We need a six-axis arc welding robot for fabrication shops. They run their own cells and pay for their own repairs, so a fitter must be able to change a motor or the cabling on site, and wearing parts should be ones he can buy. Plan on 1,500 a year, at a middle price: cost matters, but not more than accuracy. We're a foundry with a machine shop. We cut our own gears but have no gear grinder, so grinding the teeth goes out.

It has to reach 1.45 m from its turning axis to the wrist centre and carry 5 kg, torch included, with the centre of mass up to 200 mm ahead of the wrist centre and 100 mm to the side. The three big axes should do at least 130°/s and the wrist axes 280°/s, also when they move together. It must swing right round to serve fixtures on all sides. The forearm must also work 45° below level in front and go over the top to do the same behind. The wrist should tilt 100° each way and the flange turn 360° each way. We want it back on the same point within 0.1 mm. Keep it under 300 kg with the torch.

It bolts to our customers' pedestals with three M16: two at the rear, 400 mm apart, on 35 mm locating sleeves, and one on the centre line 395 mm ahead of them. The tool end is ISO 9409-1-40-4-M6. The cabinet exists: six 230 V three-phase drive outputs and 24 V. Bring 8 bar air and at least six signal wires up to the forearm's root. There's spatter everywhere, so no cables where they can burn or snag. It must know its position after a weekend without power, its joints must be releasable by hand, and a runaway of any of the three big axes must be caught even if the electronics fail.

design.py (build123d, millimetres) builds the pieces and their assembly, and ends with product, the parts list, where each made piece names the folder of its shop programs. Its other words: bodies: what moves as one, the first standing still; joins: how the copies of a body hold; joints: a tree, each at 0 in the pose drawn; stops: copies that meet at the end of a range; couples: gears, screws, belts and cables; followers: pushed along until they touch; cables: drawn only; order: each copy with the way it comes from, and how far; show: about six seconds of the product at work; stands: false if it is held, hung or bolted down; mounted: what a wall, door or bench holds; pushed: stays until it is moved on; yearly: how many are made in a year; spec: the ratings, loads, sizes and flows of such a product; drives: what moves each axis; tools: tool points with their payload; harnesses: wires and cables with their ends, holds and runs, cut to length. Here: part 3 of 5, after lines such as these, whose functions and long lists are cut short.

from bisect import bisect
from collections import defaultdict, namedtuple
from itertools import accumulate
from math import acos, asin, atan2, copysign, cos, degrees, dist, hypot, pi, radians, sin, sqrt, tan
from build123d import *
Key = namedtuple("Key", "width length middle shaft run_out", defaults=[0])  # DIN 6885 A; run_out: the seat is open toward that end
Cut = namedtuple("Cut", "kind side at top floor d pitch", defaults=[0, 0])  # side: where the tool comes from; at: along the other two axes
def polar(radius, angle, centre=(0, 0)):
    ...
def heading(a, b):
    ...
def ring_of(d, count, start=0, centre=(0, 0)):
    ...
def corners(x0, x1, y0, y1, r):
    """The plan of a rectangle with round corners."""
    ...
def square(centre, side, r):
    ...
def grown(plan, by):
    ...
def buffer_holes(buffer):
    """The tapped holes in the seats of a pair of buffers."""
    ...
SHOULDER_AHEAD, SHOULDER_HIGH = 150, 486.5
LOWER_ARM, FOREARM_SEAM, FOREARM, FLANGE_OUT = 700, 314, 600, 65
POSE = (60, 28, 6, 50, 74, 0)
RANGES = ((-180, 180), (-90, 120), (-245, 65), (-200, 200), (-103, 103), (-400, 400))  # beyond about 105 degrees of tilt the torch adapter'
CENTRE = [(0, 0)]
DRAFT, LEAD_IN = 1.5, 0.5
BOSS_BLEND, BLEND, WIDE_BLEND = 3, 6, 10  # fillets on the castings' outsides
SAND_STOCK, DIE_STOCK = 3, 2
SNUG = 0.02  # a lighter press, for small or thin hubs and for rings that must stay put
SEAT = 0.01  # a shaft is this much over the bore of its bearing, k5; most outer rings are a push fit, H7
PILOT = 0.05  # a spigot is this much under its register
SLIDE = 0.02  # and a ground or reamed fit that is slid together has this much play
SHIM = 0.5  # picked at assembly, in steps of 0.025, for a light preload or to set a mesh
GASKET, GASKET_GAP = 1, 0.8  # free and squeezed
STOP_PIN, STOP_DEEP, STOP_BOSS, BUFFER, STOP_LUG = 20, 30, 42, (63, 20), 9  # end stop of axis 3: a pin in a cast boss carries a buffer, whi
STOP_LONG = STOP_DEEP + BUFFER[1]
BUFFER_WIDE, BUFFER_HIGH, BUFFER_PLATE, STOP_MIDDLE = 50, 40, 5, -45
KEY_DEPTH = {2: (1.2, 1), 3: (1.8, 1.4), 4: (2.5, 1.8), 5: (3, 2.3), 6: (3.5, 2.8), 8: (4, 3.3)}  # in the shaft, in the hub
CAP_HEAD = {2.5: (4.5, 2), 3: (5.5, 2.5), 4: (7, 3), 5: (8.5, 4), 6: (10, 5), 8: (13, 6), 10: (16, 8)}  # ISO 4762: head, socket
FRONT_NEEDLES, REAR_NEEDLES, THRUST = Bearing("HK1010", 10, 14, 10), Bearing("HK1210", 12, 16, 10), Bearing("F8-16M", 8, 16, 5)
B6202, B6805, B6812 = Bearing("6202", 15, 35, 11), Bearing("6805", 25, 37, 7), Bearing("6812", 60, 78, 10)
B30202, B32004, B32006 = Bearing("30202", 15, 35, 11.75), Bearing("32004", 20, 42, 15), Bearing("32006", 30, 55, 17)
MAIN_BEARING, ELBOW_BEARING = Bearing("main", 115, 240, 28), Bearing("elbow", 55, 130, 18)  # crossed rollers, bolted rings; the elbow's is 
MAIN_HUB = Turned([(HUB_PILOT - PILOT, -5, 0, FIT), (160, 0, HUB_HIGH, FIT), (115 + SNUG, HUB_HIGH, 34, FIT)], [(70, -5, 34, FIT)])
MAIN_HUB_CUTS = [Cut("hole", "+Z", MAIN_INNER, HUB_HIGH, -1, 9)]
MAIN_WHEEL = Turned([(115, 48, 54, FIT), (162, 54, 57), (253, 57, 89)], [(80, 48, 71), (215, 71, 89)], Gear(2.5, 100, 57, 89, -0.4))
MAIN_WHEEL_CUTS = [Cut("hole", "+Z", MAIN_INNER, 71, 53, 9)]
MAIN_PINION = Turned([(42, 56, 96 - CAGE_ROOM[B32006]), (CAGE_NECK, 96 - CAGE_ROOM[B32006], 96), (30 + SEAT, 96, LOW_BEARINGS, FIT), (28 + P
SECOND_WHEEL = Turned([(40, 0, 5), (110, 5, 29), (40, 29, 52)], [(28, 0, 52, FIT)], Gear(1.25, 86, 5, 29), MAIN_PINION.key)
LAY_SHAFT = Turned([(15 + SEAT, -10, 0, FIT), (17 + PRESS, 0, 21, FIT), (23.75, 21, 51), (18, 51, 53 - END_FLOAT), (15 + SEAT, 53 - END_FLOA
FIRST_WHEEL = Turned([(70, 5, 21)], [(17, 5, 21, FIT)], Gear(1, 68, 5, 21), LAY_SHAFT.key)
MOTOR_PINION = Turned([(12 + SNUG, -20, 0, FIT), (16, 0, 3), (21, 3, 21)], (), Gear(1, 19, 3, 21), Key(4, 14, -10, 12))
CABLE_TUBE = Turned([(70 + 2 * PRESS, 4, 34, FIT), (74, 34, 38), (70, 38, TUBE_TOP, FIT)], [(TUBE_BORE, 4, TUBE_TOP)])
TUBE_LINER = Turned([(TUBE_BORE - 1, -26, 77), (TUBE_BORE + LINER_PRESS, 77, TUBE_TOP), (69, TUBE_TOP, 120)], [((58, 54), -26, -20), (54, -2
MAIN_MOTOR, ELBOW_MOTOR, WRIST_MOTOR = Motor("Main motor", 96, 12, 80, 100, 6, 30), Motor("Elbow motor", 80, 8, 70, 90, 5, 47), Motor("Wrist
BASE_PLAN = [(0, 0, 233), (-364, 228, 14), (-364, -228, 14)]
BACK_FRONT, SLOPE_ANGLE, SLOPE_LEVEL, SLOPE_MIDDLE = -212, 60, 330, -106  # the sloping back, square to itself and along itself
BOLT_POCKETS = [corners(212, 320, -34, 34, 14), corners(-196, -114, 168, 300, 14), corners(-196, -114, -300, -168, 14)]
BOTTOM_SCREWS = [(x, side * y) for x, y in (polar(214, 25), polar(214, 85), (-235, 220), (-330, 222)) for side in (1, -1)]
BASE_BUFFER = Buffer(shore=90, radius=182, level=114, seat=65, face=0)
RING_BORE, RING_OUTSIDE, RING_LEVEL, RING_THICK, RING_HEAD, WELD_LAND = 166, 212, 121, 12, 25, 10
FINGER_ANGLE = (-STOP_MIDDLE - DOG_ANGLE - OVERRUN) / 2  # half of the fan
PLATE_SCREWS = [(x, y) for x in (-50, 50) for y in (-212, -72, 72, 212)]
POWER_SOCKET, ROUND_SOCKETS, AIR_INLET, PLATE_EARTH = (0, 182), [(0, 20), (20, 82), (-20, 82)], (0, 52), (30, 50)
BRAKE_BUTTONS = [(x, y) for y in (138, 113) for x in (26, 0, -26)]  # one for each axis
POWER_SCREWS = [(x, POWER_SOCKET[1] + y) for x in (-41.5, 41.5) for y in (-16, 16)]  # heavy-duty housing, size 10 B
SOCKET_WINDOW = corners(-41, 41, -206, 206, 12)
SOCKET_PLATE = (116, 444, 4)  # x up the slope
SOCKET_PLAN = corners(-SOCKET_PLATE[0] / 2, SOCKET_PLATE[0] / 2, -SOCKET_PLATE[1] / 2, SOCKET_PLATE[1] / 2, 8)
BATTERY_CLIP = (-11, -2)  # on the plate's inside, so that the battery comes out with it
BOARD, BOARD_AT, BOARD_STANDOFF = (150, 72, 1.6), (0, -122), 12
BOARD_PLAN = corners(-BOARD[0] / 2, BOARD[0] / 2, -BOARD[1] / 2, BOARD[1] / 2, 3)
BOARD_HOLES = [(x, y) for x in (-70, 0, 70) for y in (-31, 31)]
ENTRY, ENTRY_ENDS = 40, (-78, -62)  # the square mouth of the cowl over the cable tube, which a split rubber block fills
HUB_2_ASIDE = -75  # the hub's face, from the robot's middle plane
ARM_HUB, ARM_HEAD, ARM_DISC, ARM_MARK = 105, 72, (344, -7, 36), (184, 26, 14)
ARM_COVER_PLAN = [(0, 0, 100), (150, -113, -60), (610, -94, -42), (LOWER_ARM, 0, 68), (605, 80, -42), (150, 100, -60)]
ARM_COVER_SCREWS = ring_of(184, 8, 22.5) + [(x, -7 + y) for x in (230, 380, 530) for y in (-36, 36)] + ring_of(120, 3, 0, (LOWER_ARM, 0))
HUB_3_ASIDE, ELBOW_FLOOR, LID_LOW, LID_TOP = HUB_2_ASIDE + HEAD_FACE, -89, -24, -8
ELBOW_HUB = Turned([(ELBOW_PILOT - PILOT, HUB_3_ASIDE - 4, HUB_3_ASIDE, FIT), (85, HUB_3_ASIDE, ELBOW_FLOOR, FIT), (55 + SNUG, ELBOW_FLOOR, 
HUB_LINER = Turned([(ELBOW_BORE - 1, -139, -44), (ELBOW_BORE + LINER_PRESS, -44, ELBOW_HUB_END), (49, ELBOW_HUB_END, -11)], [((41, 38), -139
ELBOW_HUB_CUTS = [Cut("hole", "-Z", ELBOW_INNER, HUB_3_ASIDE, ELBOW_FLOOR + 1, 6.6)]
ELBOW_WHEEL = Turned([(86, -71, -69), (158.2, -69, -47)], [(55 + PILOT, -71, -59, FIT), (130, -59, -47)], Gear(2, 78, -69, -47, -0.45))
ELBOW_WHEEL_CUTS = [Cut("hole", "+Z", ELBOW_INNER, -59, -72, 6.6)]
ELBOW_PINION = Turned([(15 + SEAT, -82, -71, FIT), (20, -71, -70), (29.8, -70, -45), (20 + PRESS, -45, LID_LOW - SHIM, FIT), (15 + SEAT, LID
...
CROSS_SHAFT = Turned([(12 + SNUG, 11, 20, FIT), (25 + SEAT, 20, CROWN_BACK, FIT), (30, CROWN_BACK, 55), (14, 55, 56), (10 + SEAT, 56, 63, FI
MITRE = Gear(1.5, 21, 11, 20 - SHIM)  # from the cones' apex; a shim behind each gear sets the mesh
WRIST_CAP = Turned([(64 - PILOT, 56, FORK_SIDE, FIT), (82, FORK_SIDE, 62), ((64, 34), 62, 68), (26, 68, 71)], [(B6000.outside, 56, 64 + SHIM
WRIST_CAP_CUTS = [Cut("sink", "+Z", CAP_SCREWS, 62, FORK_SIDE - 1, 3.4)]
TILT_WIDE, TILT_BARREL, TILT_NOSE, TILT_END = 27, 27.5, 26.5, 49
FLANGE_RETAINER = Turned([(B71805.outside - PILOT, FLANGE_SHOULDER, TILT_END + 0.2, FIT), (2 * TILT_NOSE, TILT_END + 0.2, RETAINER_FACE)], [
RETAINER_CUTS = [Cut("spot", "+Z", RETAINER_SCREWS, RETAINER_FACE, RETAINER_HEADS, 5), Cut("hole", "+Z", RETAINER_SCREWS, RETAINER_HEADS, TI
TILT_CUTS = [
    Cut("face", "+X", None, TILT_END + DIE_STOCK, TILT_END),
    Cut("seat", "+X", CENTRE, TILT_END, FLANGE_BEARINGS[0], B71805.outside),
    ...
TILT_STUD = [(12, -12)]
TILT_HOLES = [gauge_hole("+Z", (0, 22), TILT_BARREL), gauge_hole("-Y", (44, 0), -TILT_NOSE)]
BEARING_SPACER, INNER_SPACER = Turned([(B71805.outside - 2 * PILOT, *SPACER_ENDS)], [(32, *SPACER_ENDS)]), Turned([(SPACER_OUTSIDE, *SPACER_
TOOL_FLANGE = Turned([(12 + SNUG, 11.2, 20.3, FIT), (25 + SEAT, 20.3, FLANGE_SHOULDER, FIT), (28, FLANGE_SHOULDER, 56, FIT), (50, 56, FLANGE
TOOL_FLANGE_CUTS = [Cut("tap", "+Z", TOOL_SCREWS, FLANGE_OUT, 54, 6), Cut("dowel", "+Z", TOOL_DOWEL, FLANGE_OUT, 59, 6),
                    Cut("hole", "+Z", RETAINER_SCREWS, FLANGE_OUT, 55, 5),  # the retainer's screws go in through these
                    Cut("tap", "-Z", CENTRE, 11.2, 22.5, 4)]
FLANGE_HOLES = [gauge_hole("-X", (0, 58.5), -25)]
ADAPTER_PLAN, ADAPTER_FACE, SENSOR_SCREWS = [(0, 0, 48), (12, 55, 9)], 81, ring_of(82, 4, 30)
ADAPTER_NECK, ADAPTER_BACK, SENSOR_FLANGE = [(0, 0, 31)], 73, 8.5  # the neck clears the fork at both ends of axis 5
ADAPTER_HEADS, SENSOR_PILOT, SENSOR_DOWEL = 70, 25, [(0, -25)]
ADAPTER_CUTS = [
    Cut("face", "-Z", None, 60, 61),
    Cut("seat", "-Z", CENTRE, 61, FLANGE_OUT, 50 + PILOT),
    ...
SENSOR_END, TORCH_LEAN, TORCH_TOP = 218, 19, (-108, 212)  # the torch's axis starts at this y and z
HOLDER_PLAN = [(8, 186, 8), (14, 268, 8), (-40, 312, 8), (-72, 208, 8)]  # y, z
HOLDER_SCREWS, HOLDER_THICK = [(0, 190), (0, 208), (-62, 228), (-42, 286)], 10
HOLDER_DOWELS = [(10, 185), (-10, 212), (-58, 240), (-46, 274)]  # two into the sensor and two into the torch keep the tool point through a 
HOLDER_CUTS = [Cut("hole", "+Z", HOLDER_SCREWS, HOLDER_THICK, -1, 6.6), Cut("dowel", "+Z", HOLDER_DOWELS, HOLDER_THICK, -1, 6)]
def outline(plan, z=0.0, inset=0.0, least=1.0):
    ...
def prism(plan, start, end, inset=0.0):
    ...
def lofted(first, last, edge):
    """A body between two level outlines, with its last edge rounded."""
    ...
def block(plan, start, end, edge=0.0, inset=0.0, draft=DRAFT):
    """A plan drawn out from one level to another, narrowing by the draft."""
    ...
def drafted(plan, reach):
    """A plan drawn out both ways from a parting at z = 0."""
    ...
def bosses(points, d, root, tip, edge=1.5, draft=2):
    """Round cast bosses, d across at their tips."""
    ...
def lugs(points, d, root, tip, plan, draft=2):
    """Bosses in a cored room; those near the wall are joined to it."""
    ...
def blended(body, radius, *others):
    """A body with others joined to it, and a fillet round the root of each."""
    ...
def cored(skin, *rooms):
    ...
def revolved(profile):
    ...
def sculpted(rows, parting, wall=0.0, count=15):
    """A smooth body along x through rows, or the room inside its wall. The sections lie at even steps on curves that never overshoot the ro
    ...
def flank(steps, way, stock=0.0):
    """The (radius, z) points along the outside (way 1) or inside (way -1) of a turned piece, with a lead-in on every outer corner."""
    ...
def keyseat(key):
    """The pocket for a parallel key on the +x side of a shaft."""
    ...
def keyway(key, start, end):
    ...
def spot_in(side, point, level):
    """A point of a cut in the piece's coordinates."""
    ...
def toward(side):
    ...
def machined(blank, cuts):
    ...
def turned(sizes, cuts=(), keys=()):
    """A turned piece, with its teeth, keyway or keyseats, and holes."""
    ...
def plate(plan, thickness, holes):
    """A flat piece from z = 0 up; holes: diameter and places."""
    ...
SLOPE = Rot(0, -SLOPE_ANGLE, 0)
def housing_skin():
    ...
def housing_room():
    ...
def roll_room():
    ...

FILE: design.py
def make_upper_arm_housing():
    return machined(cored(housing_skin(), housing_room(), roll_room()), [ELBOW_HOLES, *HOUSING_CUTS, *HOUSING_JIG])


def gear_lid_skin():
    low, top = LID_LOW - DIE_STOCK, LID_LOW + 9
    with BuildPart() as casting:
        add(block(LID_PLAN, low, top, 1, draft=2))
        add(bosses(CENTRE, 78, top, LID_TOP - 2, 3) + bosses([PINION_3], 46, top, LID_TOP + 1.5, 3) + bosses([LAY_3], 46, top, LID_TOP, 3))
        add(block([(*point, 7) for point in ring_of(ELBOW_MOTOR.circle, 4, 0, MOTOR_3)], top, MOTOR_3_PAD + DIE_STOCK, 1, draft=2))
        add(bosses([LID_CLIP], 16, top, MOTOR_3_PAD + DIE_STOCK))
    return casting.part


def gear_lid_pins():
    """Both bores are cast blind; their floors take the fixture's screws."""
    return [bosses([at], d, LID_LOW - DIE_STOCK, LID_LOW + 8.5)[0] for at, d in (((0, 0), 58), (MOTOR_3, 20))]


def make_gear_lid():
    return machined(cored(gear_lid_skin(), *gear_lid_pins()), LID_CUTS)


def hood_skin():
    with BuildPart() as skin:
        shell = lofted(outline(HOUSING_PLAN, HOOD_SEAM - DIE_STOCK, 1), outline(HOOD_PLAN, HOOD_FACE), 8)
        shell = blended(shell, WIDE_BLEND, lofted(outline(BULGE_FOOT, HOOD_FACE - 6), outline(BULGE_TOP, HOOD_BULGE), 8))
        add(blended(shell, BOSS_BLEND, *bosses(HOOD_BOSSES, 20, HOOD_FACE - 1, HOOD_FACE + 6, draft=10)))
        add(block(USER_RECESS, HOOD_FACE + 1, USER_FLOOR, 2, -2, 12), mode=Mode.SUBTRACT)
        add(lugs(HOOD_SCREWS, 15, HOOD_BULGE, HOOD_SEAT + 1.5, HOUSING_PLAN), mode=Mode.SUBTRACT)
        add(bosses(HOOD_SCREWS[-1:], 13, HOOD_SEAM - DIE_STOCK, HOOD_SEAT + 1.5))  # a full seat in the sloping top
    return skin.part


def hood_room():
    low, roof = HOOD_SEAM - DIE_STOCK, HOOD_FACE - HOOD_WALL
    with BuildPart() as room:
        add(lofted(outline(HOUSING_PLAN, low, 7), outline(HOOD_PLAN, roof, HOOD_WALL), 4))
        add(lofted(outline(BULGE_FOOT, roof - 6, HOOD_WALL), outline(BULGE_TOP, HOOD_BULGE - HOOD_WALL, HOOD_WALL), 4))
        add(block(USER_RECESS, roof + 1, USER_FLOOR - 7, 3, -6, 10), mode=Mode.SUBTRACT)
        add(bosses(HOOD_BOSSES, 16, roof + 1, HOOD_BOSS_FOOT), mode=Mode.SUBTRACT)
        add(lugs(HOOD_SCREWS, 23, HOOD_BULGE, low - 2, HOUSING_PLAN), mode=Mode.SUBTRACT)
    return room.part


def make_hood():
    return machined(cored(hood_skin(), hood_room()), HOOD_CUTS)


def nose_skin():
    with BuildPart() as skin:
        with BuildSketch(Plane.XZ) as profile:
            Polygon((55, NOSE_FLANGE - 0.5), (52, FOREARM_SEAM + DIE_STOCK), (0, FOREARM_SEAM + DIE_STOCK), (0, NOSE_FLANGE - 5), (90, NOSE_FLANGE - 5), (90, NOSE_FLANGE - 0.5), align=None)
            fillet(profile.vertices().sort_by_distance((55, NOSE_FLANGE, 0))[0], 22)
        revolve(axis=Axis.Z)
        add(block(NOSE_PLAN, NOSE_FLANGE - 6, FOREARM_SEAM + 6, inset=2.5, draft=2), mode=Mode.INTERSECT)  # the blend runs out at the flange's sides
        add(block(NOSE_PLAN, NOSE_FACE - DIE_STOCK, NOSE_FLANGE, 3, draft=2))
    return skin.part


NOSE_WAIST = 240  # the die's two core pins meet here


def nose_pins():
    """The bore as cast: the rear pin and the front pin."""
    return [revolved([(0, NOSE_FACE - DIE_STOCK), (37, NOSE_FACE - DIE_STOCK), (35, NOSE_WAIST), (0, NOSE_WAIST)]),
            revolved([(0, NOSE_WAIST), (35, NOSE_WAIST), (37, FOREARM_SEAM + DIE_STOCK), (0, FOREARM_SEAM + DIE_STOCK)])]


def make_nose():
    return machined(cored(nose_skin(), *nose_pins()), NOSE_CUTS + NOSE_HOLES)


def forearm_skin():
    with BuildPart() as skin:
        with BuildSketch(Plane.XZ) as profile:
            Polygon((0, 168), (33, 168), (33, 296), (38, 300), (38, 307), (51, 312.5), *FOREARM_SKIN, (61.5, WRIST_SEAM + 5), (0, WRIST_SEAM + 5), align=None)
            fillet(profile.vertices().filter_by_position(Axis.Y, 430, 460), 10)
        revolve(axis=Axis.Z)
        add(Plane.YZ * drafted(corners(-80, 80, 170, WRIST_SEAM + 4, 1), 70), mode=Mode.INTERSECT)
    return skin.part


def forearm_core():
    return revolved([(0, FOREARM_ROOM[0][1]), *FOREARM_ROOM, (0, FOREARM_ROOM[-1][1])])


def journal_flank(stock=0.0):
    """The forearm's turned journal, from its end to its shoulder."""
    seats = [d / 2 for d, _, _, *fit in FOREARM_JOURNAL.outside if fit]
    return [(r + stock * (r in seats), z) for r, z in (*flank(FOREARM_JOURNAL.outside, 1)[:-2], (seats[-1], FOREARM_SKIN[0][1]))]


def make_forearm():
    journal = journal_flank()
    with BuildPart() as forearm:
        add(cored(forearm_skin(), forearm_core()))
        add(revolved([(0, 160), (0, journal[0][1]), *journal, (60, journal[-1][1]), (60, 160)]), mode=Mode.SUBTRACT)
    return machined(forearm.part, FOREARM_CUTS + FOREARM_HOLES)


def barrel(radius, half):
    """A round body along y, its ends drafted from z = 0."""
    return (Plane.XZ * prism([(0, 0, radius)], -half - 1, half + 1)) & drafted(corners(-radius - 9, radius + 9, -half, half, 1), radius + 1)


def fork_casting():
    gap = corners(FORK_THROAT, 80, -FORK_GAP, FORK_GAP, 6)
    with BuildPart() as casting:
        ridges = [Plane.XZ * block([(-104, 0, 9), (-30, 0, 22)], side * 52, side * 66, draft=24) for side in (1, -1)]  # one along each prong
        add(blended(sculpted(FORK_ROWS, 0, count=9), BOSS_BLEND, *ridges))
        add(barrel(FORK_TIP, FORK_SIDE + 3))
        add(drafted(corners(FORK_ROOT - 3.5, 80, -65.5, 65.5, 1), 70), mode=Mode.INTERSECT)
        add(block(gap, 0, 70, draft=-DRAFT) + block(gap, 0, -70, draft=-DRAFT), mode=Mode.SUBTRACT)
    return casting.part


def make_wrist_fork():
    return machined(fork_casting(), FORK_CUTS + FORK_HOLES)


def tilt_body_casting():
    with BuildPart() as casting:
        add([barrel(TILT_BARREL, TILT_WIDE + SAND_STOCK), Plane.YZ * prism([(0, 0, TILT_NOSE)], 0, TILT_END + 5)])
        add(drafted(corners(-40, TILT_END + SAND_STOCK, -40, 40, 1), 30), mode=Mode.INTERSECT)
        add(bosses(TILT_STUD, 15, -15, -37))
    return casting.part


def make_tilt_body():
    with BuildPart() as body:
        add(machined(tilt_body_casting(), TILT_CUTS + TILT_HOLES))
        add(Plane.ZX * keyway(TILT_KEY, -TILT_WIDE, TILT_WIDE), mode=Mode.SUBTRACT)
    return body.part


# ================================================================ turned, hobbed and cut pieces


def make_main_hub():
    return turned(MAIN_HUB, MAIN_HUB_CUTS)


def make_main_wheel():
    return turned(MAIN_WHEEL, MAIN_WHEEL_CUTS)


def make_main_pinion():
    return turned(MAIN_PINION)


def make_second_wheel():
    return turned(SECOND_WHEEL)


def make_lay_shaft():
    return turned(LAY_SHAFT)


def make_first_wheel():
    return turned(FIRST_WHEEL)


def make_motor_pinion():
    return turned(MOTOR_PINION)


def make_cable_tube():
    return turned(CABLE_TUBE)


def make_tube_liner():
    return turned(TUBE_LINER)

def make_hub_liner():
    return turned(HUB_LINER)


def finger(reach):
    with BuildSketch() as sector:
        Polygon((0, 0), polar(2 * reach, -FINGER_ANGLE), polar(2 * reach, FINGER_ANGLE), align=None)
        Circle(reach, mode=Mode.INTERSECT)
    return sector.sketch


def make_stop_ring():
    with BuildPart() as ring:
        with BuildSketch() as plan:
            add(finger(BASE_BUFFER.radius + BUFFER_WIDE / 2 + WELD_LAND))
            Circle(RING_OUTSIDE / 2)
            fillet(plan.vertices(), 5)
            Circle(RING_BORE / 2, mode=Mode.SUBTRACT)
        extrude(amount=RING_THICK)
    return ring.part


def make_stop_head():
    """Hangs under the stop ring's finger, by fillet welds along its two arcs."""
    with BuildPart() as head:
        with BuildSketch() as plan:
            add(finger(BASE_BUFFER.radius + BUFFER_WIDE / 2))
            Circle(BASE_BUFFER.radius - BUFFER_WIDE / 2, mode=Mode.SUBTRACT)
            fillet(plan.vertices(), 3)
        extrude(amount=RING_HEAD)
    return head.part


def make_elbow_hub():
    return turned(ELBOW_HUB, ELBOW_HUB_CUTS)


def make_elbow_wheel():
    return turned(ELBOW_WHEEL, ELBOW_WHEEL_CUTS)


def make_elbow_pinion():
    return turned(ELBOW_PINION)


def make_elbow_second_wheel():
    return turned(ELBOW_SECOND_WHEEL)


def make_roll_wheel():
    return turned(ROLL_WHEEL, ROLL_WHEEL_CUTS)


def make_scissor_gear():
    return turned(SCISSOR_GEAR, SCISSOR_CUTS)


def make_scissor_spring():
    wire, outer, _, _, length = SCISSOR_SPRING
    return plate([(0, 0, outer / 2)], length, [(outer - 2 * wire, CENTRE)])


def make_scissor_keeper():
    return plate([(0, 0, 34)], ROLL_KEEPER, [(32, CENTRE), (5.5, ROLL_SCREWS)])


def make_roll_shim():
    return plate([(0, 0, 29.5)], SHIM, [(34, CENTRE), (5.5, ROLL_SCREWS)])


def make_roll_pinion():
    return turned(ROLL_PINION)


def make_roll_idler_wheel():
    return turned(ROLL_IDLER)


def make_roll_input_shaft():
    return turned(ROLL_SHAFT)


def make_tube_gear():
    return turned(TUBE_GEAR)


def make_rod_gear():
    return turned(ROD_GEAR)


def make_side_gear():
    return turned(SIDE_GEAR)


def make_thrust_plate():
    return machined(plate(THRUST_PLAN, THRUST_FLOOR - THRUST_BACK, []), THRUST_CUTS)


def make_tilt_shaft():
    return turned(TILT_SHAFT, keys=[TILT_KEY, CROWN_KEY])


def make_cross_shaft():
    return turned(CROSS_SHAFT, keys=[MITRE_KEY, CROWN_KEY])


def make_wrist_cap():
    return turned(WRIST_CAP, WRIST_CAP_CUTS)


def make_bearing_spacer():
    return turned(BEARING_SPACER)


def make_inner_spacer():
    return turned(INNER_SPACER)


def make_flange_retainer():
    return turned(FLANGE_RETAINER, RETAINER_CUTS)


def make_mitre_shim():
    return plate([(0, 0, SPACER_OUTSIDE / 2)], SHIM, [(MITRE_KEY.shaft + 0.3, CENTRE)])


def make_pivot_washer():
    """Lies between the cross shaft's two inner rings, and is picked to preload the pivot of axis 5 between the wrist caps"""
    return plate([(0, 0, SPACER_OUTSIDE / 2)], FORK_GAP - TILT_WIDE, [(B6805.bore + 0.3, CENTRE)])


def make_pivot_spacer():
    return turned(PIVOT_SPACER)


def make_tool_flange():
    return turned(TOOL_FLANGE, TOOL_FLANGE_CUTS + FLANGE_HOLES, [MITRE_KEY])


def make_drive_tube():
    return turned(DRIVE_TUBE, keys=TUBE_KEYS)


def make_drive_rod():
    return turned(DRIVE_ROD, keys=ROD_KEYS)


def make_torch_adapter():
    with BuildPart() as adapter:
        add([prism(ADAPTER_NECK, ADAPTER_CUTS[0].floor, ADAPTER_BACK), prism(ADAPTER_PLAN, ADAPTER_BACK, ADAPTER_FACE)])
    return machined(adapter.part, ADAPTER_CUTS)


def make_torch_holder():
    return machined(plate(HOLDER_PLAN, HOLDER_THICK, []), HOLDER_CUTS)


BOTTOM_PLATE, ARM_COVER, GROMMET_HOLE, GROMMET_LIP = 1.5, 2, 50, 4


def make_bottom_plate():
    with BuildPart() as sheet:
        add(plate([(x, y, r - 11) for x, y, r in BASE_PLAN[:1]] + [(-344, 213, 18), (-344, -213, 18)], BOTTOM_PLATE, [(5.5, BOTTOM_SCREWS)]))
        for pocket in BOLT_POCKETS:
            add(prism(pocket, 0, BOTTOM_PLATE, -12), mode=Mode.SUBTRACT)
    return sheet.part


def arm_cover_part(keep):
    """The cover is parted across its cable hole, so that it goes on and off round the harness."""
    with BuildPart() as sheet:
        add(plate(grown(ARM_COVER_PLAN, -0.5), ARM_COVER, [(5.5, ARM_COVER_SCREWS), (GROMMET_HOLE, CENTRE)]))
        split(bisect_by=Plane.YZ.offset(0.1 if keep is Keep.TOP else -0.1), keep=keep)
    return sheet.part


def make_arm_cover():
    return arm_cover_part(Keep.TOP)


def make_gland_plate():
    return arm_cover_part(Keep.BOTTOM)


def make_arm_gasket():
    """Lies under both parts of the cover, and is slit to go round the harness."""
    with BuildPart() as gasket:
        add(plate(grown(ARM_COVER_PLAN, -0.5), GASKET, [(5.5, ARM_COVER_SCREWS), (GROMMET_HOLE + 2 * GROMMET_LIP, CENTRE)]))
        Box(ARM_HUB, 0.4, GASKET, align=(Align.MAX, Align.CENTER, Align.MIN), mode=Mode.SUBTRACT)
    return gasket.part


def make_hood_gasket():
    with BuildPart() as gasket:
        add(cored(prism(HOUSING_PLAN, 0, GASKET), prism(HOUSING_PLAN, 0, GASKET, 8)))
        add(lugs(HOOD_SCREWS, 13, 0, GASKET, HOUSING_PLAN, 0))
        add(plate(grown(HOUSING_PLAN, -2), GASKET, [(5.5, HOOD_SCREWS)]), mode=Mode.INTERSECT)
    return gasket.part


def make_plate_gasket():
    with BuildPart() as gasket:
        add(plate(SOCKET_PLAN, GASKET, [(5.5, PLATE_SCREWS)]))
        add(prism(grown(SOCKET_WINDOW, 3), 0, GASKET), mode=Mode.SUBTRACT)
    return gasket.part


STANDOFFS = [(BOARD_AT[0] + y, BOARD_AT[1] + x) for x, y in BOARD_HOLES]
SOCKET_CUTS = [Cut("tap", "+Z", at, SOCKET_PLATE[2], -2 * pitch, d, pitch) for at, d, pitch in (([*POWER_SCREWS, BATTERY_CLIP], 4, 0.7), ([AIR_INLET], 14, 1), ([PLATE_EARTH], 5, 0.8), (BRAKE_BUTTONS, 16, 1), (ROUND_SOCKETS, 20, 1.5))]


def socket_plate_blank():
    thick = SOCKET_PLATE[2]
    with BuildPart() as sheet:
        add(plate(SOCKET_PLAN, thick, [(5.5, PLATE_SCREWS), (STANDOFF_SHANK, STANDOFFS)]))
        add(prism(corners(-33, 33, POWER_SOCKET[1] - 17.5, POWER_SOCKET[1] + 17.5, 2), 0, thick), mode=Mode.SUBTRACT)
    return sheet.part


def make_socket_plate():
    return machined(socket_plate_blank(), SOCKET_CUTS)


BELT_DRIVES = [(INPUT_4, MOTOR_4, FRONT_BELTS), ((0, 0), MOTOR_5, FRONT_BELTS), ((0, 0), MOTOR_6, REAR_BELT)]
BRACKET_BEND, BRACKET_TAB, BRACKET_TOE, BRACKET_EDGE, BRACKET_HOLE = 6, 18, 116.5, 22, 5.5


def bracket_web():
    """The face that carries the three wrist motors; its slots let each slide 1 mm either way to tension its belt, and a spanner from the hood's side then locks its hexagon screws."""
    low, high, wide, thick = BRACKET
    with BuildSketch() as web:
        add(Face(outline(corners(BRACKET_EDGE, wide, low - 5.5, high + 3.5, 2))))
        with Locations(*[(thick + BRACKET_BEND, y) for y in BRACKET_TABS]):
            Rectangle(BRACKET_EDGE, BRACKET_TAB, align=(Align.MIN, Align.CENTER))
        for shaft, motor, _ in BELT_DRIVES:
            with Locations(motor):
                SlotCenterToCenter(2, WRIST_MOTOR.spigot + 0.3, heading(shaft, motor), mode=Mode.SUBTRACT)
            with Locations(*ring_of(WRIST_MOTOR.circle, 4, 45, motor)):
                SlotCenterToCenter(2, 4.5, heading(shaft, motor), mode=Mode.SUBTRACT)
    return web.sketch


def make_motor_bracket():
    thick = BRACKET[3]
    knee = thick + BRACKET_BEND
    with BuildPart() as bracket:
        extrude(Pos(0, 0, WRIST_MOTORS) * bracket_web(), amount=thick)
        with BuildSketch(*[Plane.XZ.offset(-y) for y in BRACKET_TABS]):
            with Locations((knee, WRIST_MOTORS + knee)):
                Circle(knee)
                Circle(BRACKET_BEND, mode=Mode.SUBTRACT)
                Rectangle(knee, knee, align=Align.MAX, mode=Mode.INTERSECT)
            with Locations((0, WRIST_MOTORS + knee)):
                Rectangle(thick, BRACKET_TOE - WRIST_MOTORS - knee, align=Align.MIN)
        extrude(amount=BRACKET_TAB / 2, both=True)
        with Locations(*[Plane((0, y, BRACKET_SCREW), z_dir=(1, 0, 0)) for y in BRACKET_TABS]):
            Cylinder(BRACKET_HOLE / 2, 2 * knee, mode=Mode.SUBTRACT)
    return bracket.part


def make_measurement_board():
    return plate(BOARD_PLAN, BOARD[2], [(3.2, BOARD_HOLES)])


# ================================================================ bought parts

STANDOFF_SHANK = 4.2


def spun(*profile):
    """A bought part that is round about z."""
    with BuildPart() as part:
        with BuildSketch(Plane.XZ):
            Polygon(*profile, align=None)
        revolve(axis=Axis.Z)
    return part.part


def with_socket(body, top, across, depth):
    with BuildPart() as part:
        add(body)
        with BuildSketch(Plane.XY.offset(top)):
            RegularPolygon(across / 2, 6, major_radius=False)
        extrude(amount=-depth, mode=Mode.SUBTRACT)
    return part.part


def shank(d, length):
    return (0, -length), (0.38 * d, -length), (d / 2, 0.12 * d - length)


def make_cap_screw(d, length):
    head, socket = CAP_HEAD[d]
    return with_socket(spun(*shank(d, length), (d / 2, 0), (head / 2, 0), (head / 2, 0.9 * d), (head / 2 - 0.1 * d, d), (0, d)), d, socket, 0.55 * d)


def make_button_screw():
    return with_socket(spun(*shank(5, 10), (2.5, 0), (4.75, 0), (4.75, 0.4), (4.3, 1.1), (1.9, 2.75), (0, 2.75)), 2.75, 3, 1.8)


def make_hexagon_screw(length):
    with BuildPart() as screw:
        add(spun(*shank(4, length), (2, 0), (0, 0)))
        with BuildSketch():
            RegularPolygon(3.5, 6, major_radius=False)
        extrude(amount=2.8)
    return screw.part


def make_countersunk_screw(length):
    return with_socket(spun(*shank(3, length), (1.5, -1.86), (3.36, 0), (0, 0)), 0, 2, 1.3)


def make_set_screw(d, length):
    return with_socket(spun(*shank(d, length), (d / 2, 0), (0, 0)), 0, d / 2, 0.6 * d)


def make_lock_nut():
    with BuildPart() as nut:
        with BuildSketch():
            RegularPolygon(4, 6, major_radius=False)
        extrude(amount=4.7)
        Cylinder(3.7, 6.2, align=(Align.CENTER, Align.CENTER, Align.MIN))
        Hole(2.5)
    return nut.part


def make_shim_ring(bore, outside, thick=SHIM):
    return make_washer(bore + 0.1, outside - 0.1, thick)


def make_screw_plug():
    return with_socket(spun(*shank(10, 8), (5, 0), (7, 0), (7, 3), (0, 3)), 3, 5, 5)


def make_taper_plug():
    return with_socket(spun(*shank(10, 8), (5, 0), (0, 0)), 0, 5, 4)


def make_washer(bore, outside, thick):
    return spun((bore / 2, 0), (outside / 2, 0), (outside / 2, thick), (bore / 2, thick))


def make_dowel(d, length):
    return spun((0, 0), (0.4 * d, 0), (d / 2, 0.1 * d), (d / 2, length - 0.1 * d), (0.4 * d, length), (0, length))


def make_diamond_pin(d, length):
    """Shank p6, undercut, and a head g6 that is relieved to two lands on y: it bears across the line to its round fellow, and gives along it"""
    r, head, land, middle, undercut = (d + SNUG) / 2, (d - SEAT) / 2, d / 4, length / 2, 1
    reach = sqrt(head**2 - land**2 / 4) + land / 2 / tan(radians(30))
    with BuildPart() as pin:
        add(spun((0, 0), (0.4 * d, 0), (r, 0.1 * d), (r, middle - undercut), (0.4 * d, middle - undercut), (0.4 * d, middle), (head, middle), (head, length - 0.1 * d), (0.4 * d, length), (0, length)))
        with BuildSketch(Plane.XY.offset(middle)):
            Circle(d)
            Polygon((0, reach), (-reach * tan(radians(30)), 0), (0, -reach), (reach * tan(radians(30)), 0), align=None, mode=Mode.SUBTRACT)
        extrude(amount=middle, mode=Mode.SUBTRACT)
    return pin.part


def make_key(width, length):
    """Stands on x = 0, along z."""
    with BuildPart() as key:
        with BuildSketch(Plane.YZ):
            SlotOverall(length, width + SEAT, 90)  # tight in its seat, P9
        extrude(amount=min(width, 7))
    return key.part


def make_standoff():
    return spun((1.5, 0), (STANDOFF_SHANK / 2, 0), (STANDOFF_SHANK / 2, BOARD_STANDOFF), (1.5, BOARD_STANDOFF))


def race(bearing):
    """Where a bearing's rings part; the rolling elements are drawn as one ridge on the inner ring"""
    _, bore, outside, width = bearing
    r = {MAIN_BEARING: 89, ELBOW_BEARING: 47}.get(bearing, bore / 2 + (0.25 if bearing.name[0] == "3" else 0.16) * (outside - bore))
    ridge = min(width / 4, (outside - bore) / 8)
    return [(r, 0), (r, width / 2 - ridge), (r + ridge, width / 2), (r, width / 2 + ridge), (r, width)]


def make_inner_ring(bearing, holes=(), thread=0):
    r, width = bearing.bore / 2, bearing.width
    with BuildPart() as ring:
        add(spun(*race(bearing), (r + 0.4, width), (r, width - 0.4), (r, 0.4), (r + 0.4, 0)))
        if holes:
            with Locations(*holes):
                Hole(thread / 2)
    return ring.part


def make_outer_ring(bearing, holes=(), screw=0, thread=0):
    r, width = bearing.outside / 2, bearing.width
    with BuildPart() as ring:
        add(spun(*[(x + 0.03, z) for x, z in race(bearing)], (r - 0.3, width), (r, width - 0.3), (r, 0.3), (r - 0.3, 0)))
        with Locations(*[(x, y, width) for x, y in holes]):
            if screw:
                CounterBoreHole(0.56 * screw, CAP_HEAD[screw][0] / 2 + 0.5, screw + 0.5)
            if thread:
                Hole(thread / 2)
    return ring.part


CONE_WIDE, CUP_WIDE, RING_CORNER, ROLLER, ROLLERS = 11, 10, 0.6, 4.7, 14  # taper roller bearing 30202, from its data sheet
RACEWAY_ANGLE, ROLLER_LEAN, ROLLER_APEX, ROLLER_REACH = 13.134, 11.067, -57.987, 65.118


def make_taper_outer_ring():
    slope = tan(radians(RACEWAY_ANGLE))
    with BuildPart() as ring:
        Cylinder(B30202.outside / 2, CUP_WIDE, align=(Align.CENTER, Align.CENTER, Align.MIN))
        fillet(ring.edges().filter_by(GeomType.CIRCLE).sort_by(Axis.Z)[0], RING_CORNER)
        Cone(0.04 - ROLLER_APEX * slope, 0.04 + (CUP_WIDE - ROLLER_APEX) * slope, CUP_WIDE, align=(Align.CENTER, Align.CENTER, Align.MIN), mode=Mode.SUBTRACT)
    return ring.part


def make_taper_inner_ring():
    _, bore, outside, width = B30202
    half = radians(RACEWAY_ANGLE - ROLLER_LEAN)  # the roller's own taper
    slope, long = tan(radians(ROLLER_LEAN) - half), 0.68 * CONE_WIDE
    low, high = width - 0.87 * CONE_WIDE, width - 0.19 * CONE_WIDE  # the raceway lies between two ribs
    r_low, r_high = (low - ROLLER_APEX) * slope + 0.05, (high - ROLLER_APEX) * slope + 0.05
    cage, flare = (bore + outside) / 4 + 0.2 * ROLLER, 0.41 * CONE_WIDE * tan(radians(ROLLER_LEAN))
    with BuildPart() as ring:
        with Locations((0, 0, (low + high) / 2)):
            Cone(cage - flare, cage + flare, 0.82 * CONE_WIDE)
            Cone(cage - flare - 0.12 * ROLLER, cage + flare - 0.12 * ROLLER, 0.82 * CONE_WIDE, mode=Mode.SUBTRACT)
        with Locations(*[Rot(0, 0, 360 * k / ROLLERS) * Pos(0, 0, ROLLER_APEX) * Rot(0, ROLLER_LEAN, 0) * Pos(0, 0, ROLLER_REACH) for k in range(ROLLERS)]):
            Cone((ROLLER_REACH - long / 2) * tan(half), (ROLLER_REACH + long / 2) * tan(half), long)
        with BuildSketch(Plane.XZ):
            Polygon((bore / 2, width - CONE_WIDE), (r_low + 0.12 * ROLLER, width - CONE_WIDE), (r_low + 0.12 * ROLLER, low), (r_low, low), (r_high, high),
                    (r_high + 0.35 * ROLLER, high), (r_high + 0.35 * ROLLER, width), (bore / 2, width), align=None)
        revolve(axis=Axis.Z)
        fillet(ring.edges().filter_by(GeomType.CIRCLE).group_by(Axis.Z)[-1].sort_by(SortBy.RADIUS)[0], RING_CORNER)
    return ring.part


NEEDLE, CUP_WALL = 1.5, 0.5


def make_needle_cup(bearing):
    _, bore, outside, width = bearing
    with BuildPart() as cup:
        Cylinder(outside / 2, width)
        fillet(cup.edges().filter_by(GeomType.CIRCLE), 0.8 * CUP_WALL)  # drawn and rolled over
        Cylinder(outside / 2 - CUP_WALL, width - 2 * CUP_WALL, mode=Mode.SUBTRACT)
        Cylinder(bore / 2 + 0.2 * NEEDLE, width, mode=Mode.SUBTRACT)  # the lips keep the cage in
    return Pos(0, 0, width / 2) * cup.part


def make_needles(bearing, count):
    middle, room = (bearing.bore + NEEDLE) / 2, bearing.width - 2 * CUP_WALL
    with BuildPart() as needles:
        Cylinder(middle + 0.25 * NEEDLE, room - 0.2)  # the cage
        Cylinder(middle - 0.2 * NEEDLE, room, mode=Mode.SUBTRACT)
        with PolarLocations(middle, count):
            Cylinder(NEEDLE / 2 - 0.01, room - 0.4 * NEEDLE - 0.6)
    return Pos(0, 0, bearing.width / 2) * needles.part


def make_thrust_race():
    """The washer that stands still."""
    a, b = THRUST.bore / 2 + 0.1, THRUST.outside / 2
    return spun((a, 0), (b, 0), (b, 1.5), (a, 1.5))


def make_thrust_cage():
    """The balls, with the washer that turns."""
    a, b = THRUST.bore / 2, THRUST.outside / 2 - 0.1
    return spun((a + 1, 1.52), (b - 1, 1.52), (b - 1, 3.5), (b, 3.5), (b, THRUST.width), (a, THRUST.width), (a, 3.5), (a + 1, 3.5))


def make_seal(shaft, outside, width):
    """Air side on z = 0; lip and rim are drawn as they sit when fitted."""
    a, b = shaft / 2, outside / 2
    return spun((a + 0.6, 0), (b, 0), (b, width), (b - 1.2, width), (b - 1.2, 1.5), (a + 1.8, 1.5), (a + 1.8, 0.8 * width), (a + 0.6, 0.8 * width), (a, 0.7 * width), (a, 0.55 * width))


def make_sealing_cap():
    return spun((0, 0), (35, 0), (35, 10), (32, 10), (32, 2.5), (0, 2.5))


def make_rod_bush():
    """Its flange, under z = 0, takes the rod's end thrust."""
    return spun((4.02, -1), (7.5, -1), (7.5, 0), (5, 0), (5, 8.5), (4.02, 8.5))


def make_grommet():
    r, bore = GROMMET_HOLE / 2, CLIP_BORE["Arm clip"] / 2
    rim = r + GROMMET_LIP
    return spun((bore + 4, -3), (rim, -3), (rim, 0), (r, 0), (r, ARM_COVER), (rim, ARM_COVER), (rim, ARM_COVER + 3), (bore + 4, ARM_COVER + 3), (bore, ARM_COVER), (bore, 0))


def make_entry_block():
    return plate(square((0, 0), ENTRY + 0.4, 1), ENTRY_ENDS[1] - ENTRY_ENDS[0], [(CLIP_BORE["Trunk clip"], CENTRE)])


def make_stop_buffer():
    return make_washer(STOP_PIN - 0.4, *BUFFER)


def make_block_buffer(buffer):
    """Its steel plate lies on z = 0; the screw's head bears on that, at the foot of a hole in the block."""
    length = abs(buffer.face - buffer.seat)
    with BuildPart() as block_buffer:
        add(plate(corners(-BUFFER_HIGH / 2, BUFFER_HIGH / 2, -BUFFER_WIDE / 2, BUFFER_WIDE / 2, 3), length, []))
        with Locations((0, 0, length)):
            CounterBoreHole(3.3, 5.5, length - BUFFER_PLATE)
    return block_buffer.part


def make_breather():
    """With its dipstick."""
    with BuildPart() as breather:
        add(spun((0, -22), (1.5, -22), (1.5, -8), *shank(10, 8)[1:], (5, 6), (8, 6), (8, 13), (6, 15), (0, 15)))
        with BuildSketch():
            RegularPolygon(7, 6, major_radius=False)
        extrude(amount=5)
    return breather.part


def make_blanking_plug():
    return with_socket(spun(*shank(10, 10), (5, 0), (12, 0), (12, 2), (10, 3.5), (0, 3.5)), 3.5, 5, 4)


def rotor_sizes(motor):
    """Shaft radius, magnet radius, and where the magnets begin and end."""
    return (4 if motor is WRIST_MOTOR else 9.5), motor.flange / 4, -18, -0.85 * motor.flange - 10


MOTOR_SOCKETS = {MAIN_MOTOR: [Location(Plane((52, y, -137), (0, 1, 0), (1, 0, 0))) for y in (14, -14)],  # power and resolver
                 ELBOW_MOTOR: [Location(Plane((52, y, -70), (0, 0, 1), (1, 0, 0))) for y in (-10, 10)],
                 WRIST_MOTOR: [Location(Plane((0, y, -112), (1, 0, 0), (0, 0, -1))) for y in (-10, 10)]}


def motor_case(motor, body):
    """A servomotor's case with its stator, brake and resolver: flange on z = 0, shaft toward +z."""
    shaft, magnets, front, back = rotor_sizes(motor)
    with BuildPart() as case:
        add([prism(square((0, 0), motor.flange, motor.flange / 8), 0, -motor.plate), prism([(0, 0, (motor.spigot - PILOT) / 2)], 0, 2.5), *body])
        add([place * prism([(0, 0, 9)] if motor is MAIN_MOTOR else corners(-8.5, 8.5, -5, 5, 1), 0, -7) for place in MOTOR_SOCKETS[motor]])
        for x, y in ring_of(motor.circle, 4, 45):
            add(prism([(x, y, motor.screw * (0.5 if motor is WRIST_MOTOR else 0.55))], 0, -motor.plate), mode=Mode.SUBTRACT)
            add(prism([(x, y, motor.screw), (2 * x, 2 * y, motor.screw)], -motor.plate, -200), mode=Mode.SUBTRACT)
        add([prism([(0, 0, shaft + 0.03)], 3, back - 12), prism([(0, 0, magnets + 0.5)], front + 0.05, back - 0.05)], mode=Mode.SUBTRACT)
    return case.part


def make_main_motor():
    tiers = [(square((0, 0), 88, 8), -12, -78, 0), (square((0, 0), 98, 8), -78, -98, 3), (square((0, 0), 92, 8), -98, -128, 3),
             (corners(-30, 46, -36, 36, 6), -128, -148, 0), (corners(-34, 50, -40, 40, 7), -148, -170, 3), (corners(-30, 34, -29, 29, 8), -170, -190, 4)]
    ear = OVER * with_socket(spun((0, -19.5), (5, -19.5), (6, -18.5), (6, 0.5), (3.5, 0.5), (3.5, 4.5), (0, 4.5)), 4.5, 3, 2)  # with its screw's head
    ears = [(x, y, -98) for x in (-48, 48) for y in (-28, 28)] + [(x, y, -170) for x in (-34.5, 49) for y in (-18, 18)]  # of the brake's and the resolver's covers
    rating_plate = Plane.YZ * prism(corners(-17, 17, -69, -24, 2), -43, -44.8)
    return motor_case(MAIN_MOTOR, [*[block(*tier, draft=0) for tier in tiers], *[Pos(*at) * ear for at in ears], rating_plate])


def make_elbow_motor():
    return motor_case(ELBOW_MOTOR, [block([(0, 0, 38)], -8, -132, 3, draft=0), prism(corners(20, 48, -22, 22, 3), -55, -85)])


def make_wrist_motor():
    return motor_case(WRIST_MOTOR, [prism(square((0, 0), 55, 6), -8, -72), block(square((0, 0), 53, 6), -72, -108, 2, draft=0)])


def make_rotor(motor):
    shaft, magnets, front, back = rotor_sizes(motor)
    with BuildPart() as rotor:
        add([prism([(0, 0, shaft)], motor.shaft, back - 11), prism([(0, 0, magnets)], front, back)])
        if motor is WRIST_MOTOR:  # a flat for the pulley
            add(Solid.make_box(2, 8, motor.shaft, Plane((MOTOR_FLAT, -4, 4))), mode=Mode.SUBTRACT)
        else:  # a keyed bore for the pinion's shank
            add([prism([(0, 0, 6)], motor.shaft, motor.shaft - 22), keyway(MOTOR_PINION.key, motor.shaft - 20, motor.shaft)], mode=Mode.SUBTRACT)
    return rotor.part


def pitch_radius(teeth):
    return teeth * BELT_PITCH / (2 * pi)


BELT_SLANT = degrees(asin((pitch_radius(LARGE_PULLEY) - pitch_radius(SMALL_PULLEY)) / BELT_SPAN))
BELT_RUN = BELT_SPAN * cos(radians(BELT_SLANT))


def on_belt(s, h):
    """The point s along the belt, clockwise from where it leaves the large pulley, and h outside its pitch line."""
    large, small, leave = pitch_radius(LARGE_PULLEY), pitch_radius(SMALL_PULLEY), 90 - BELT_SLANT
    wrap = small * radians(2 * leave)
    if s < BELT_RUN:
        return polar(s, -BELT_SLANT, polar(large + h, leave))
    if s < BELT_RUN + wrap:
        return polar(small + h, leave - degrees((s - BELT_RUN) / small), (BELT_SPAN, 0))
    if s < 2 * BELT_RUN + wrap:
        return polar(2 * BELT_RUN + wrap - s, BELT_SLANT, polar(large + h, -leave))
    return polar(large + h, -leave - degrees((s - 2 * BELT_RUN - wrap) / large))


def make_belt():
    tooth = [(-1, 0), (-0.45, BELT_TOOTH), (0.45, BELT_TOOTH), (1, 0)]
    with BuildPart() as belt:
        with BuildSketch():
            add(Face(outline([(0, 0, pitch_radius(LARGE_PULLEY) + BELT_BACK), (BELT_SPAN, 0, pitch_radius(SMALL_PULLEY) + BELT_BACK)])))
            Polygon(*reversed([on_belt((k + 0.5) * BELT_PITCH + u, -BELT_LAND - h) for k in range(BELT_TEETH) for u, h in tooth]), align=None, mode=Mode.SUBTRACT)
        extrude(amount=BELT_WIDE / 2, both=True)
    return belt.part


def make_pulley(teeth, bore):
    """The belt runs on z = 0; a groove lies on +x."""
    r, half = pitch_radius(teeth) - BELT_LAND, BELT_WIDE / 2 + 1
    with BuildPart() as pulley:
        with BuildSketch():
            Circle(r)
            with PolarLocations(r, teeth):
                Polygon((-1.25, -0.55), (0.1, -1.15), (0.1, 1.15), (-1.25, 0.55), align=None, mode=Mode.SUBTRACT)
        extrude(amount=half, both=True)
        if teeth == SMALL_PULLEY:  # flanges, and a hub with a set screw for the shaft's flat
            add([prism([(0, 0, r + 2.2)], way * (half - 0.7), way * half) for way in (1, -1)])
            add(prism([(0, 0, 8)], -half, PULLEY_SCREW - 3))
            add(Plane.YZ * prism([(0, PULLEY_SCREW, 1.5)], 0, 9), mode=Mode.SUBTRACT)
        else:  # a keyway, and a set screw that is reached between the teeth
            add([keyway(Key(3 if bore > 8 else 2, 10, 0, bore), -half, half), Plane.ZX * prism([(0, 0, 2)], 0, r + 1)], mode=Mode.SUBTRACT)
        Hole((bore + SLIDE) / 2)
    return pulley.part


def make_hypoid_wheel():
    """Crown wheel of the matched set; its teeth face -z and aren't drawn"""
    bore = (CROWN_KEY.shaft - SNUG) / 2
    with BuildPart() as wheel:
        add(spun((bore, CROWN_FRONT), (17, CROWN_FRONT), (17, 47), (20, 47), (20, 43.2), (30, 43.8), (30, 50), (19, 50), (19, CROWN_BACK), (bore, CROWN_BACK)))
        add(keyway(CROWN_KEY, CROWN_FRONT, CROWN_BACK), mode=Mode.SUBTRACT)
    return wheel.part


def make_hypoid_pinion():
    """Its step stands 0.3 short of the side gear, so that the nut preloads the thrust bearings."""
    neck, journal, body = THRUST.bore / 2, FRONT_NEEDLES.bore / 2, REAR_NEEDLES.bore / 2
    step, shoulder, front = THRUST_BACK - THRUST.width + 0.3, THRUST_FLOOR + THRUST.width + SHIM, NEEDLE_SEATS[FRONT_NEEDLES] - 1
    with BuildPart() as pinion:
        add(spun((0, PINION_NUT - 7.5), (2.5, PINION_NUT - 7.5), (2.5, PINION_NUT + 0.3), (3, PINION_NUT + 0.3), (3, step), (neck, step), (neck, shoulder), (body, shoulder),
                 (body, front - 2), (journal, front), (journal, -30), (4.4, -29), (3.9, -13), (0, -13)))
        add(keyseat(PINION_KEY), mode=Mode.SUBTRACT)
    return pinion.part


def make_mirrored_hypoid_wheel():
    return mirror(make_hypoid_wheel(), Plane.XZ)


def make_mirrored_hypoid_pinion():
    return mirror(make_hypoid_pinion(), Plane.XZ)

def make_mitre_gear():
    """The cones' apex is the origin; a tooth lies on +x."""
    m, count, front, back, _ = MITRE
    pitch, slant = m * count / 2, sqrt(0.5)
    side = [(-1.25, 0.86), (0, 0.72), (0.95, 0.29)]  # height over the pitch cone and half thickness, in modules
    heel = [Vector(*polar(r := pitch + h * m * slant, 360 * k / count + degrees(way * w * m / r)), pitch - h * m * slant)
            for k in range(count) for way in (-1, 1) for h, w in side[::-way]]
    with BuildPart() as gear:
        add(Solid.make_loft([Wire.make_polygon([p * (z / p.Z) for p in heel]) for z in (front, pitch + 2)], ruled=True))
        add(revolved([(0, front), (2 * pitch - front, front), (pitch - 2, pitch + 2), (0, pitch + 2)]), mode=Mode.INTERSECT)
        add(prism([(0, 0, pitch - 2)], pitch + 2, back))
        Hole(MITRE_KEY.shaft / 2)
        add(keyway(MITRE_KEY, front, back), mode=Mode.SUBTRACT)
    return gear.part


CLIP_REACH = {"Trunk clip": 23, "Arm clip": 19, "Motor clip": 16, "Battery clip": 16}  # from the screw to the bundle's axis
CLIP_BORE = {"Trunk clip": 28, "Arm clip": 22, "Motor clip": 17, "Battery clip": 17}
CLIP_SCREW = {"Trunk clip": 6, "Arm clip": 6, "Motor clip": 6, "Battery clip": 4}


def make_clip(name):
    """A rubber-lined P-clip: the screw is the z axis, and the bundle runs along y at -x."""
    r, reach = CLIP_BORE[name] / 2, CLIP_REACH[name]
    with BuildPart() as clip:
        with BuildSketch(Plane.XZ):
            with Locations((-reach, 0)):
                Rectangle(reach + 7, 2, align=Align.MIN)
            with Locations((-reach, r + 2)):
                Circle(r + 1.4)
                Circle(r, mode=Mode.SUBTRACT)
        extrude(amount=6, both=True)
        Hole(CLIP_SCREW[name] / 2 + 0.2)
    return clip.part


FRAME_CLIP_POST = (ENTRY - CLIP_BORE["Trunk clip"]) / 2 - 2


def make_clip_post(length):
    return make_washer(6.4, 12, length)


def make_battery():
    return spun((0, -26), (8.5, -26), (8.5, 26), (0, 26))


def make_power_socket():
    """Bulkhead housing with its insert and locking lever."""
    with BuildPart() as socket:
        add([prism(corners(-46.5, 46.5, -21.7, 21.7, 4), 0, 4), prism(corners(-36.5, 36.5, -21.5, 21.5, 4), 4, 28), prism(corners(-32, 32, -17, 17, 2), 0, -12)])
        add([Plane.XZ * prism([(0, 16, 7), (34, 38, 5), (0, 38, 7)], side * 21.5, side * 24) for side in (1, -1)])
        with Locations(*[(x, y - POWER_SOCKET[1]) for x, y in POWER_SCREWS]):
            Hole(2.25)
        add(prism(corners(-31, 31, -16, 16, 2), 28, 12), mode=Mode.SUBTRACT)
    return socket.part


POWER_GLAND = Plane((-14, 0, 66), z_dir=(-1, 0, 0.6))


def make_power_plug():
    with BuildPart() as plug:
        add([prism(corners(-31, 31, -16, 16, 2), 28, 13), block(corners(-36.5, 36.5, -21.4, 21.4, 6), 28, 86, 4)])
        add(POWER_GLAND * revolved([(0, 0), (19, 0), (19, 26), (16, 26), (16, 45), (13, 50), (0, 50)]))
        for level, high in ((26, 4), (34, 9)):  # the gland's body and its cap nut
            with BuildSketch(POWER_GLAND.offset(level)):
                RegularPolygon(18, 6, major_radius=False)
            extrude(amount=high)
    return plug.part


def panel_part(thread, across, *above):
    """A fitting that screws into a wall up to its hexagon."""
    with BuildPart() as part:
        add(spun((0, -12), (thread / 2, -12), (thread / 2, 4), *above))
        with BuildSketch():
            RegularPolygon(across / 2, 6, major_radius=False)
        extrude(amount=4)
    return part.part


def make_data_socket():
    return panel_part(20, 22, (11.5, 4), (11.5, 20), (0, 20))


def make_data_plug():
    return spun((0, 20), (11.5, 20), (11.5, 8), (14, 8), (14, 28), (12, 30), (12, 56), (7, 64), (0, 64))


def make_user_socket():
    return panel_part(20, 22, (14, 4), (14, 20), (12, 22), (5, 22), (4, 20.5), (0, 20.5))  # with its dust cap


def make_air_coupling():
    with BuildPart() as coupling:
        add(panel_part(14, 17, (7, 4), (7, 16), (3, 16), (3, 6), (0, 6)))
        Hole(2)
    return coupling.part


def make_brake_button():
    return panel_part(16, 19, (9, 4), (9, 9), (7, 9), (7, 7), (0, 7))


def holder_holes(threads, pins):
    return [Plane.YZ * prism([(y, z, 3)], 0, -depth) for points, depth in ((threads, 13), (pins, 8)) for y, z in points]


def make_collision_sensor():
    with BuildPart() as sensor:
        add(Pos(0, 0, ADAPTER_FACE) * revolved([(0, 0), (46, 0), (46, SENSOR_FLANGE), (36, SENSOR_FLANGE), (36, 26), (36.5, 27), (36.5, 50), (33, 52), (33, 58), (35, 59), (35, 68), (32, 71), (20, 72), (20, 88), (17, 90), (17, SENSOR_END - ADAPTER_FACE), (0, SENSOR_END - ADAPTER_FACE)]))
        with Locations(*SENSOR_SCREWS):
            Hole(2.75)
        add(Solid.make_box(20, 40, 60, Plane((0, -20, 176))), mode=Mode.SUBTRACT)  # the flat for the holder
        add(prism([(0, 0, (SENSOR_PILOT - SLIDE) / 2)], ADAPTER_FACE, ADAPTER_FACE - 3))
        add([prism([(*SENSOR_DOWEL[0], 3)], ADAPTER_FACE, ADAPTER_FACE + 9), *holder_holes(HOLDER_SCREWS[:2], HOLDER_DOWELS[:2])], mode=Mode.SUBTRACT)
    return sensor.part


TORCH = Pos(-8, *TORCH_TOP) * Rot(-TORCH_LEAN, 0, 0)  # z runs down the torch from the top of its wire drive
TORCH_TIP = 372


def make_torch():
    with BuildPart() as torch:
        add(TORCH * revolved([(0, -62), (17, -62), (20, -56), (20, 0), (28, 0), (31, 3), (31, 132), (27, 138), (21, 139), (21, 146), (23, 148), (23, 174), (16, 178), (12, 218), (9, 220),
                              (9, 292), (12.5, 296), (12.5, 342), (9, 360), (7, 360), (7, 350), (3, 350), (2, 361), (0.6, 361), (0.6, TORCH_TIP), (0, TORCH_TIP)]))
        for d, count, start, end in ((64.4, 16, 10, 124), (48.4, 20, 150, 172)):  # flutes on the body and on the neck's ring nut
            add([TORCH * prism([(x, y, 2)], start, end) for x, y in ring_of(d, count)], mode=Mode.SUBTRACT)
        add(TORCH * ALONG * prism([(24, 122, 8), (76, 113, 7), (56, 122, 7)], -12, 6))  # the lever that opens the wire drive
        add(Plane.YZ * prism([(*HOLDER_SCREWS[2], 9), (*HOLDER_SCREWS[3], 9), (-70, 300, 6), (-90, 236, 6)], 0, -16))  # the mounting fin
        add(TORCH * block(corners(-6, 14, 0, 76, 4), 2, -36, 2, draft=0))  # the connection block, with its two nipples
        add([TORCH * Pos(4, y, -36) * revolved([(0, 0), (6.5, 0), (6.5, -8), (5, -8), (5, -14), (6.5, -14), (6.5, -28), (4, -31), (0, -31)]) for y in (48, 65)])
        add(holder_holes(HOLDER_SCREWS[2:], HOLDER_DOWELS[2:]), mode=Mode.SUBTRACT)
        add(Plane.YZ * prism(HOLDER_PLAN, 0, 30, -1), mode=Mode.SUBTRACT)
    return torch.part



SIDE = Location(Plane((0, 0, 0), x_dir=(-1, 0, 0), z_dir=(0, 1, 0)))  # x to the rear, y up, z to the left
ALONG = Location(Plane.YZ)  # x to the left, y up, z forward
OVER = Rot(180, 0, 0)

BASE = Rot(0, 0, 180)
SOCKETS = BASE * SLOPE * Pos(SLOPE_MIDDLE, 0, SLOPE_LEVEL + GASKET_GAP)
FRAME = BASE * Rot(0, 0, POSE[0])
SHOULDER = FRAME * Pos(SHOULDER_AHEAD, HUB_2_ASIDE, SHOULDER_HIGH) * SIDE
ARM = SHOULDER * Rot(0, 0, 90 + POSE[1])
UPPER = FRAME * Pos(SHOULDER_AHEAD, 0, SHOULDER_HIGH) * Rot(0, POSE[1], 0) * Pos(0, 0, LOWER_ARM) * Rot(0, POSE[2], 0)
HOUSING, NOSE = UPPER * SIDE, UPPER * ALONG
HOOD = HOUSING * Pos(0, 0, GASKET_GAP)
TUBE = NOSE * Rot(0, 0, POSE[3])
WRIST = UPPER * Rot(POSE[3], 0, 0) * Pos(FOREARM, 0, 0)
TILT = WRIST * Rot(0, POSE[4], 0)
TOOL = TILT * ALONG * Rot(0, 0, POSE[5])


def point(frame, *xyz):
    return [round(v, 3) for v in (frame * Pos(*xyz)).position]


def way(frame, *xyz):
    return [round(v, 6) for v in (frame * Pos(*(xyz or (0, 0, 1)))).position - frame.position]


# ================================================================ assembly: every copy, its body, its joins and its step

PLACES, BODIES, JOINS, JOINTS, COUPLES, DRIVES = defaultdict(list), defaultdict(list, base=[]), [], [], [], []


def fit(piece, body, place, pressed=None):
    """Adds a copy, pressed into or onto another if that is named, and gives its name."""
    PLACES[piece].append(place)
    BODIES[body].append(name := f"{piece}-{len(PLACES[piece])}")
    if pressed:
        JOINS.append([name, pressed, "press"])
    return name


def first(*names):
    return [{"put": list(names)}]


def put(names, frame, travel, aside=None):
    """A step that comes along the frame's z: from its + side, or with a negative travel from its - side. aside: the x and y that it is brought in from."""
    move = {"path": [way(frame, 0, 0, travel), way(frame, *aside, 0)]} if aside else {"from": way(frame, 0, 0, copysign(1, travel)), "travel": abs(travel)}
    return [{"put": names if isinstance(names, list) else [names], **move}]


def group(name, steps, frame, travel, aside=None):
    return [{"group": name, "steps": steps}] + put("@" + name, frame, travel, aside)


def facing(frame, at, level, up=1):
    return frame * Pos(*at, level) * (OVER if up < 0 else Location())


def screws(d, length, body, frame, points, level, up=1, kind="Screw", aside=None, travel=0):
    return put([fit(f"{kind} M{d}x{length}", body, facing(frame, at, level, up)) for at in points], frame, up * (travel or length + 2), aside)


def set_screw(d, length, body, frame, tip, travel=None):
    return put(fit(f"Set screw M{d}x{length}", body, frame * Pos(0, 0, tip + length)), frame, travel or length + 2)


def dowels(d, length, body, into, frame, points, level, up=1):
    return put([fit(f"Dowel {d}x{length}", body, facing(frame, at, level - length / 2), into) for at in points], frame, up * length)


def locating_pins(d, length, body, into, frame, points, level):
    """A round dowel, and a diamond pin that is pressed in with its lands square to the line between the two."""
    diamond = facing(frame, points[1], level - length / 2) * Rot(0, 0, heading(*points))
    return dowels(d, length, body, into, frame, points[:1], level) + put(fit(f"Diamond pin {d}x{length}", body, diamond, into), frame, length)


def buffers(body, into, frame, points, level):
    """End stop pins that stand out toward -z, each with its buffer."""
    steps = dowels(STOP_PIN, STOP_LONG, body, into, frame, points, level + STOP_DEEP - STOP_LONG / 2, -1)
    return steps + put([fit("Stop buffer", body, facing(frame, at, level, -1), pin) for at, pin in zip(points, steps[0]["put"])], frame, -25)


def block_buffers(piece, buffer, body, frame):
    steps = []
    for cut in buffer_holes(buffer):
        seat = frame * Location(Plane(spot_in(cut.side, cut.at[0], cut.top), (0, 0, 1), toward(cut.side)))
        steps += put(fit(piece, body, seat), seat, 15) + screws(6, 16, body, seat, CENTRE, BUFFER_PLATE, travel=abs(buffer.face - buffer.seat) + 15)
    return steps


def taper_plugs(body, frame, cut):
    places = [frame * Location(Plane(spot_in(cut.side, at, cut.top), z_dir=toward(cut.side))) * Pos(0, 0, -1) for at in cut.at]
    return put([fit("Taper plug", body, place) for place in places], places[0], 12)


def key_in(key, body, shaft, place, lift=10, aside=None):
    seat = place * Pos(key.shaft / 2 - KEY_DEPTH[key.width][0], 0, key.middle)
    return put(fit(f"Key {key.width}x{key.length}", body, seat, shaft), place * Rot(0, 90, 0), lift, aside)


def bearing(size, place, shaft_body, shaft, housing_body, housing=None):
    return [fit(f"Bearing {size.name} inner ring", shaft_body, place, shaft), fit(f"Bearing {size.name} outer ring", housing_body, place, housing)]


def hinge(name, on, place, moves=None, **more):
    JOINTS.append({"name": name, "type": "hinge", "on": on, "moves": moves or name, "at": point(place, 0, 0, 0), "axis": way(place), **more})
    return name


def axis(n, on, moves, place):
    return hinge(f"axis {n}", on, place, moves, range=[end - POSE[n - 1] for end in RANGES[n - 1]])
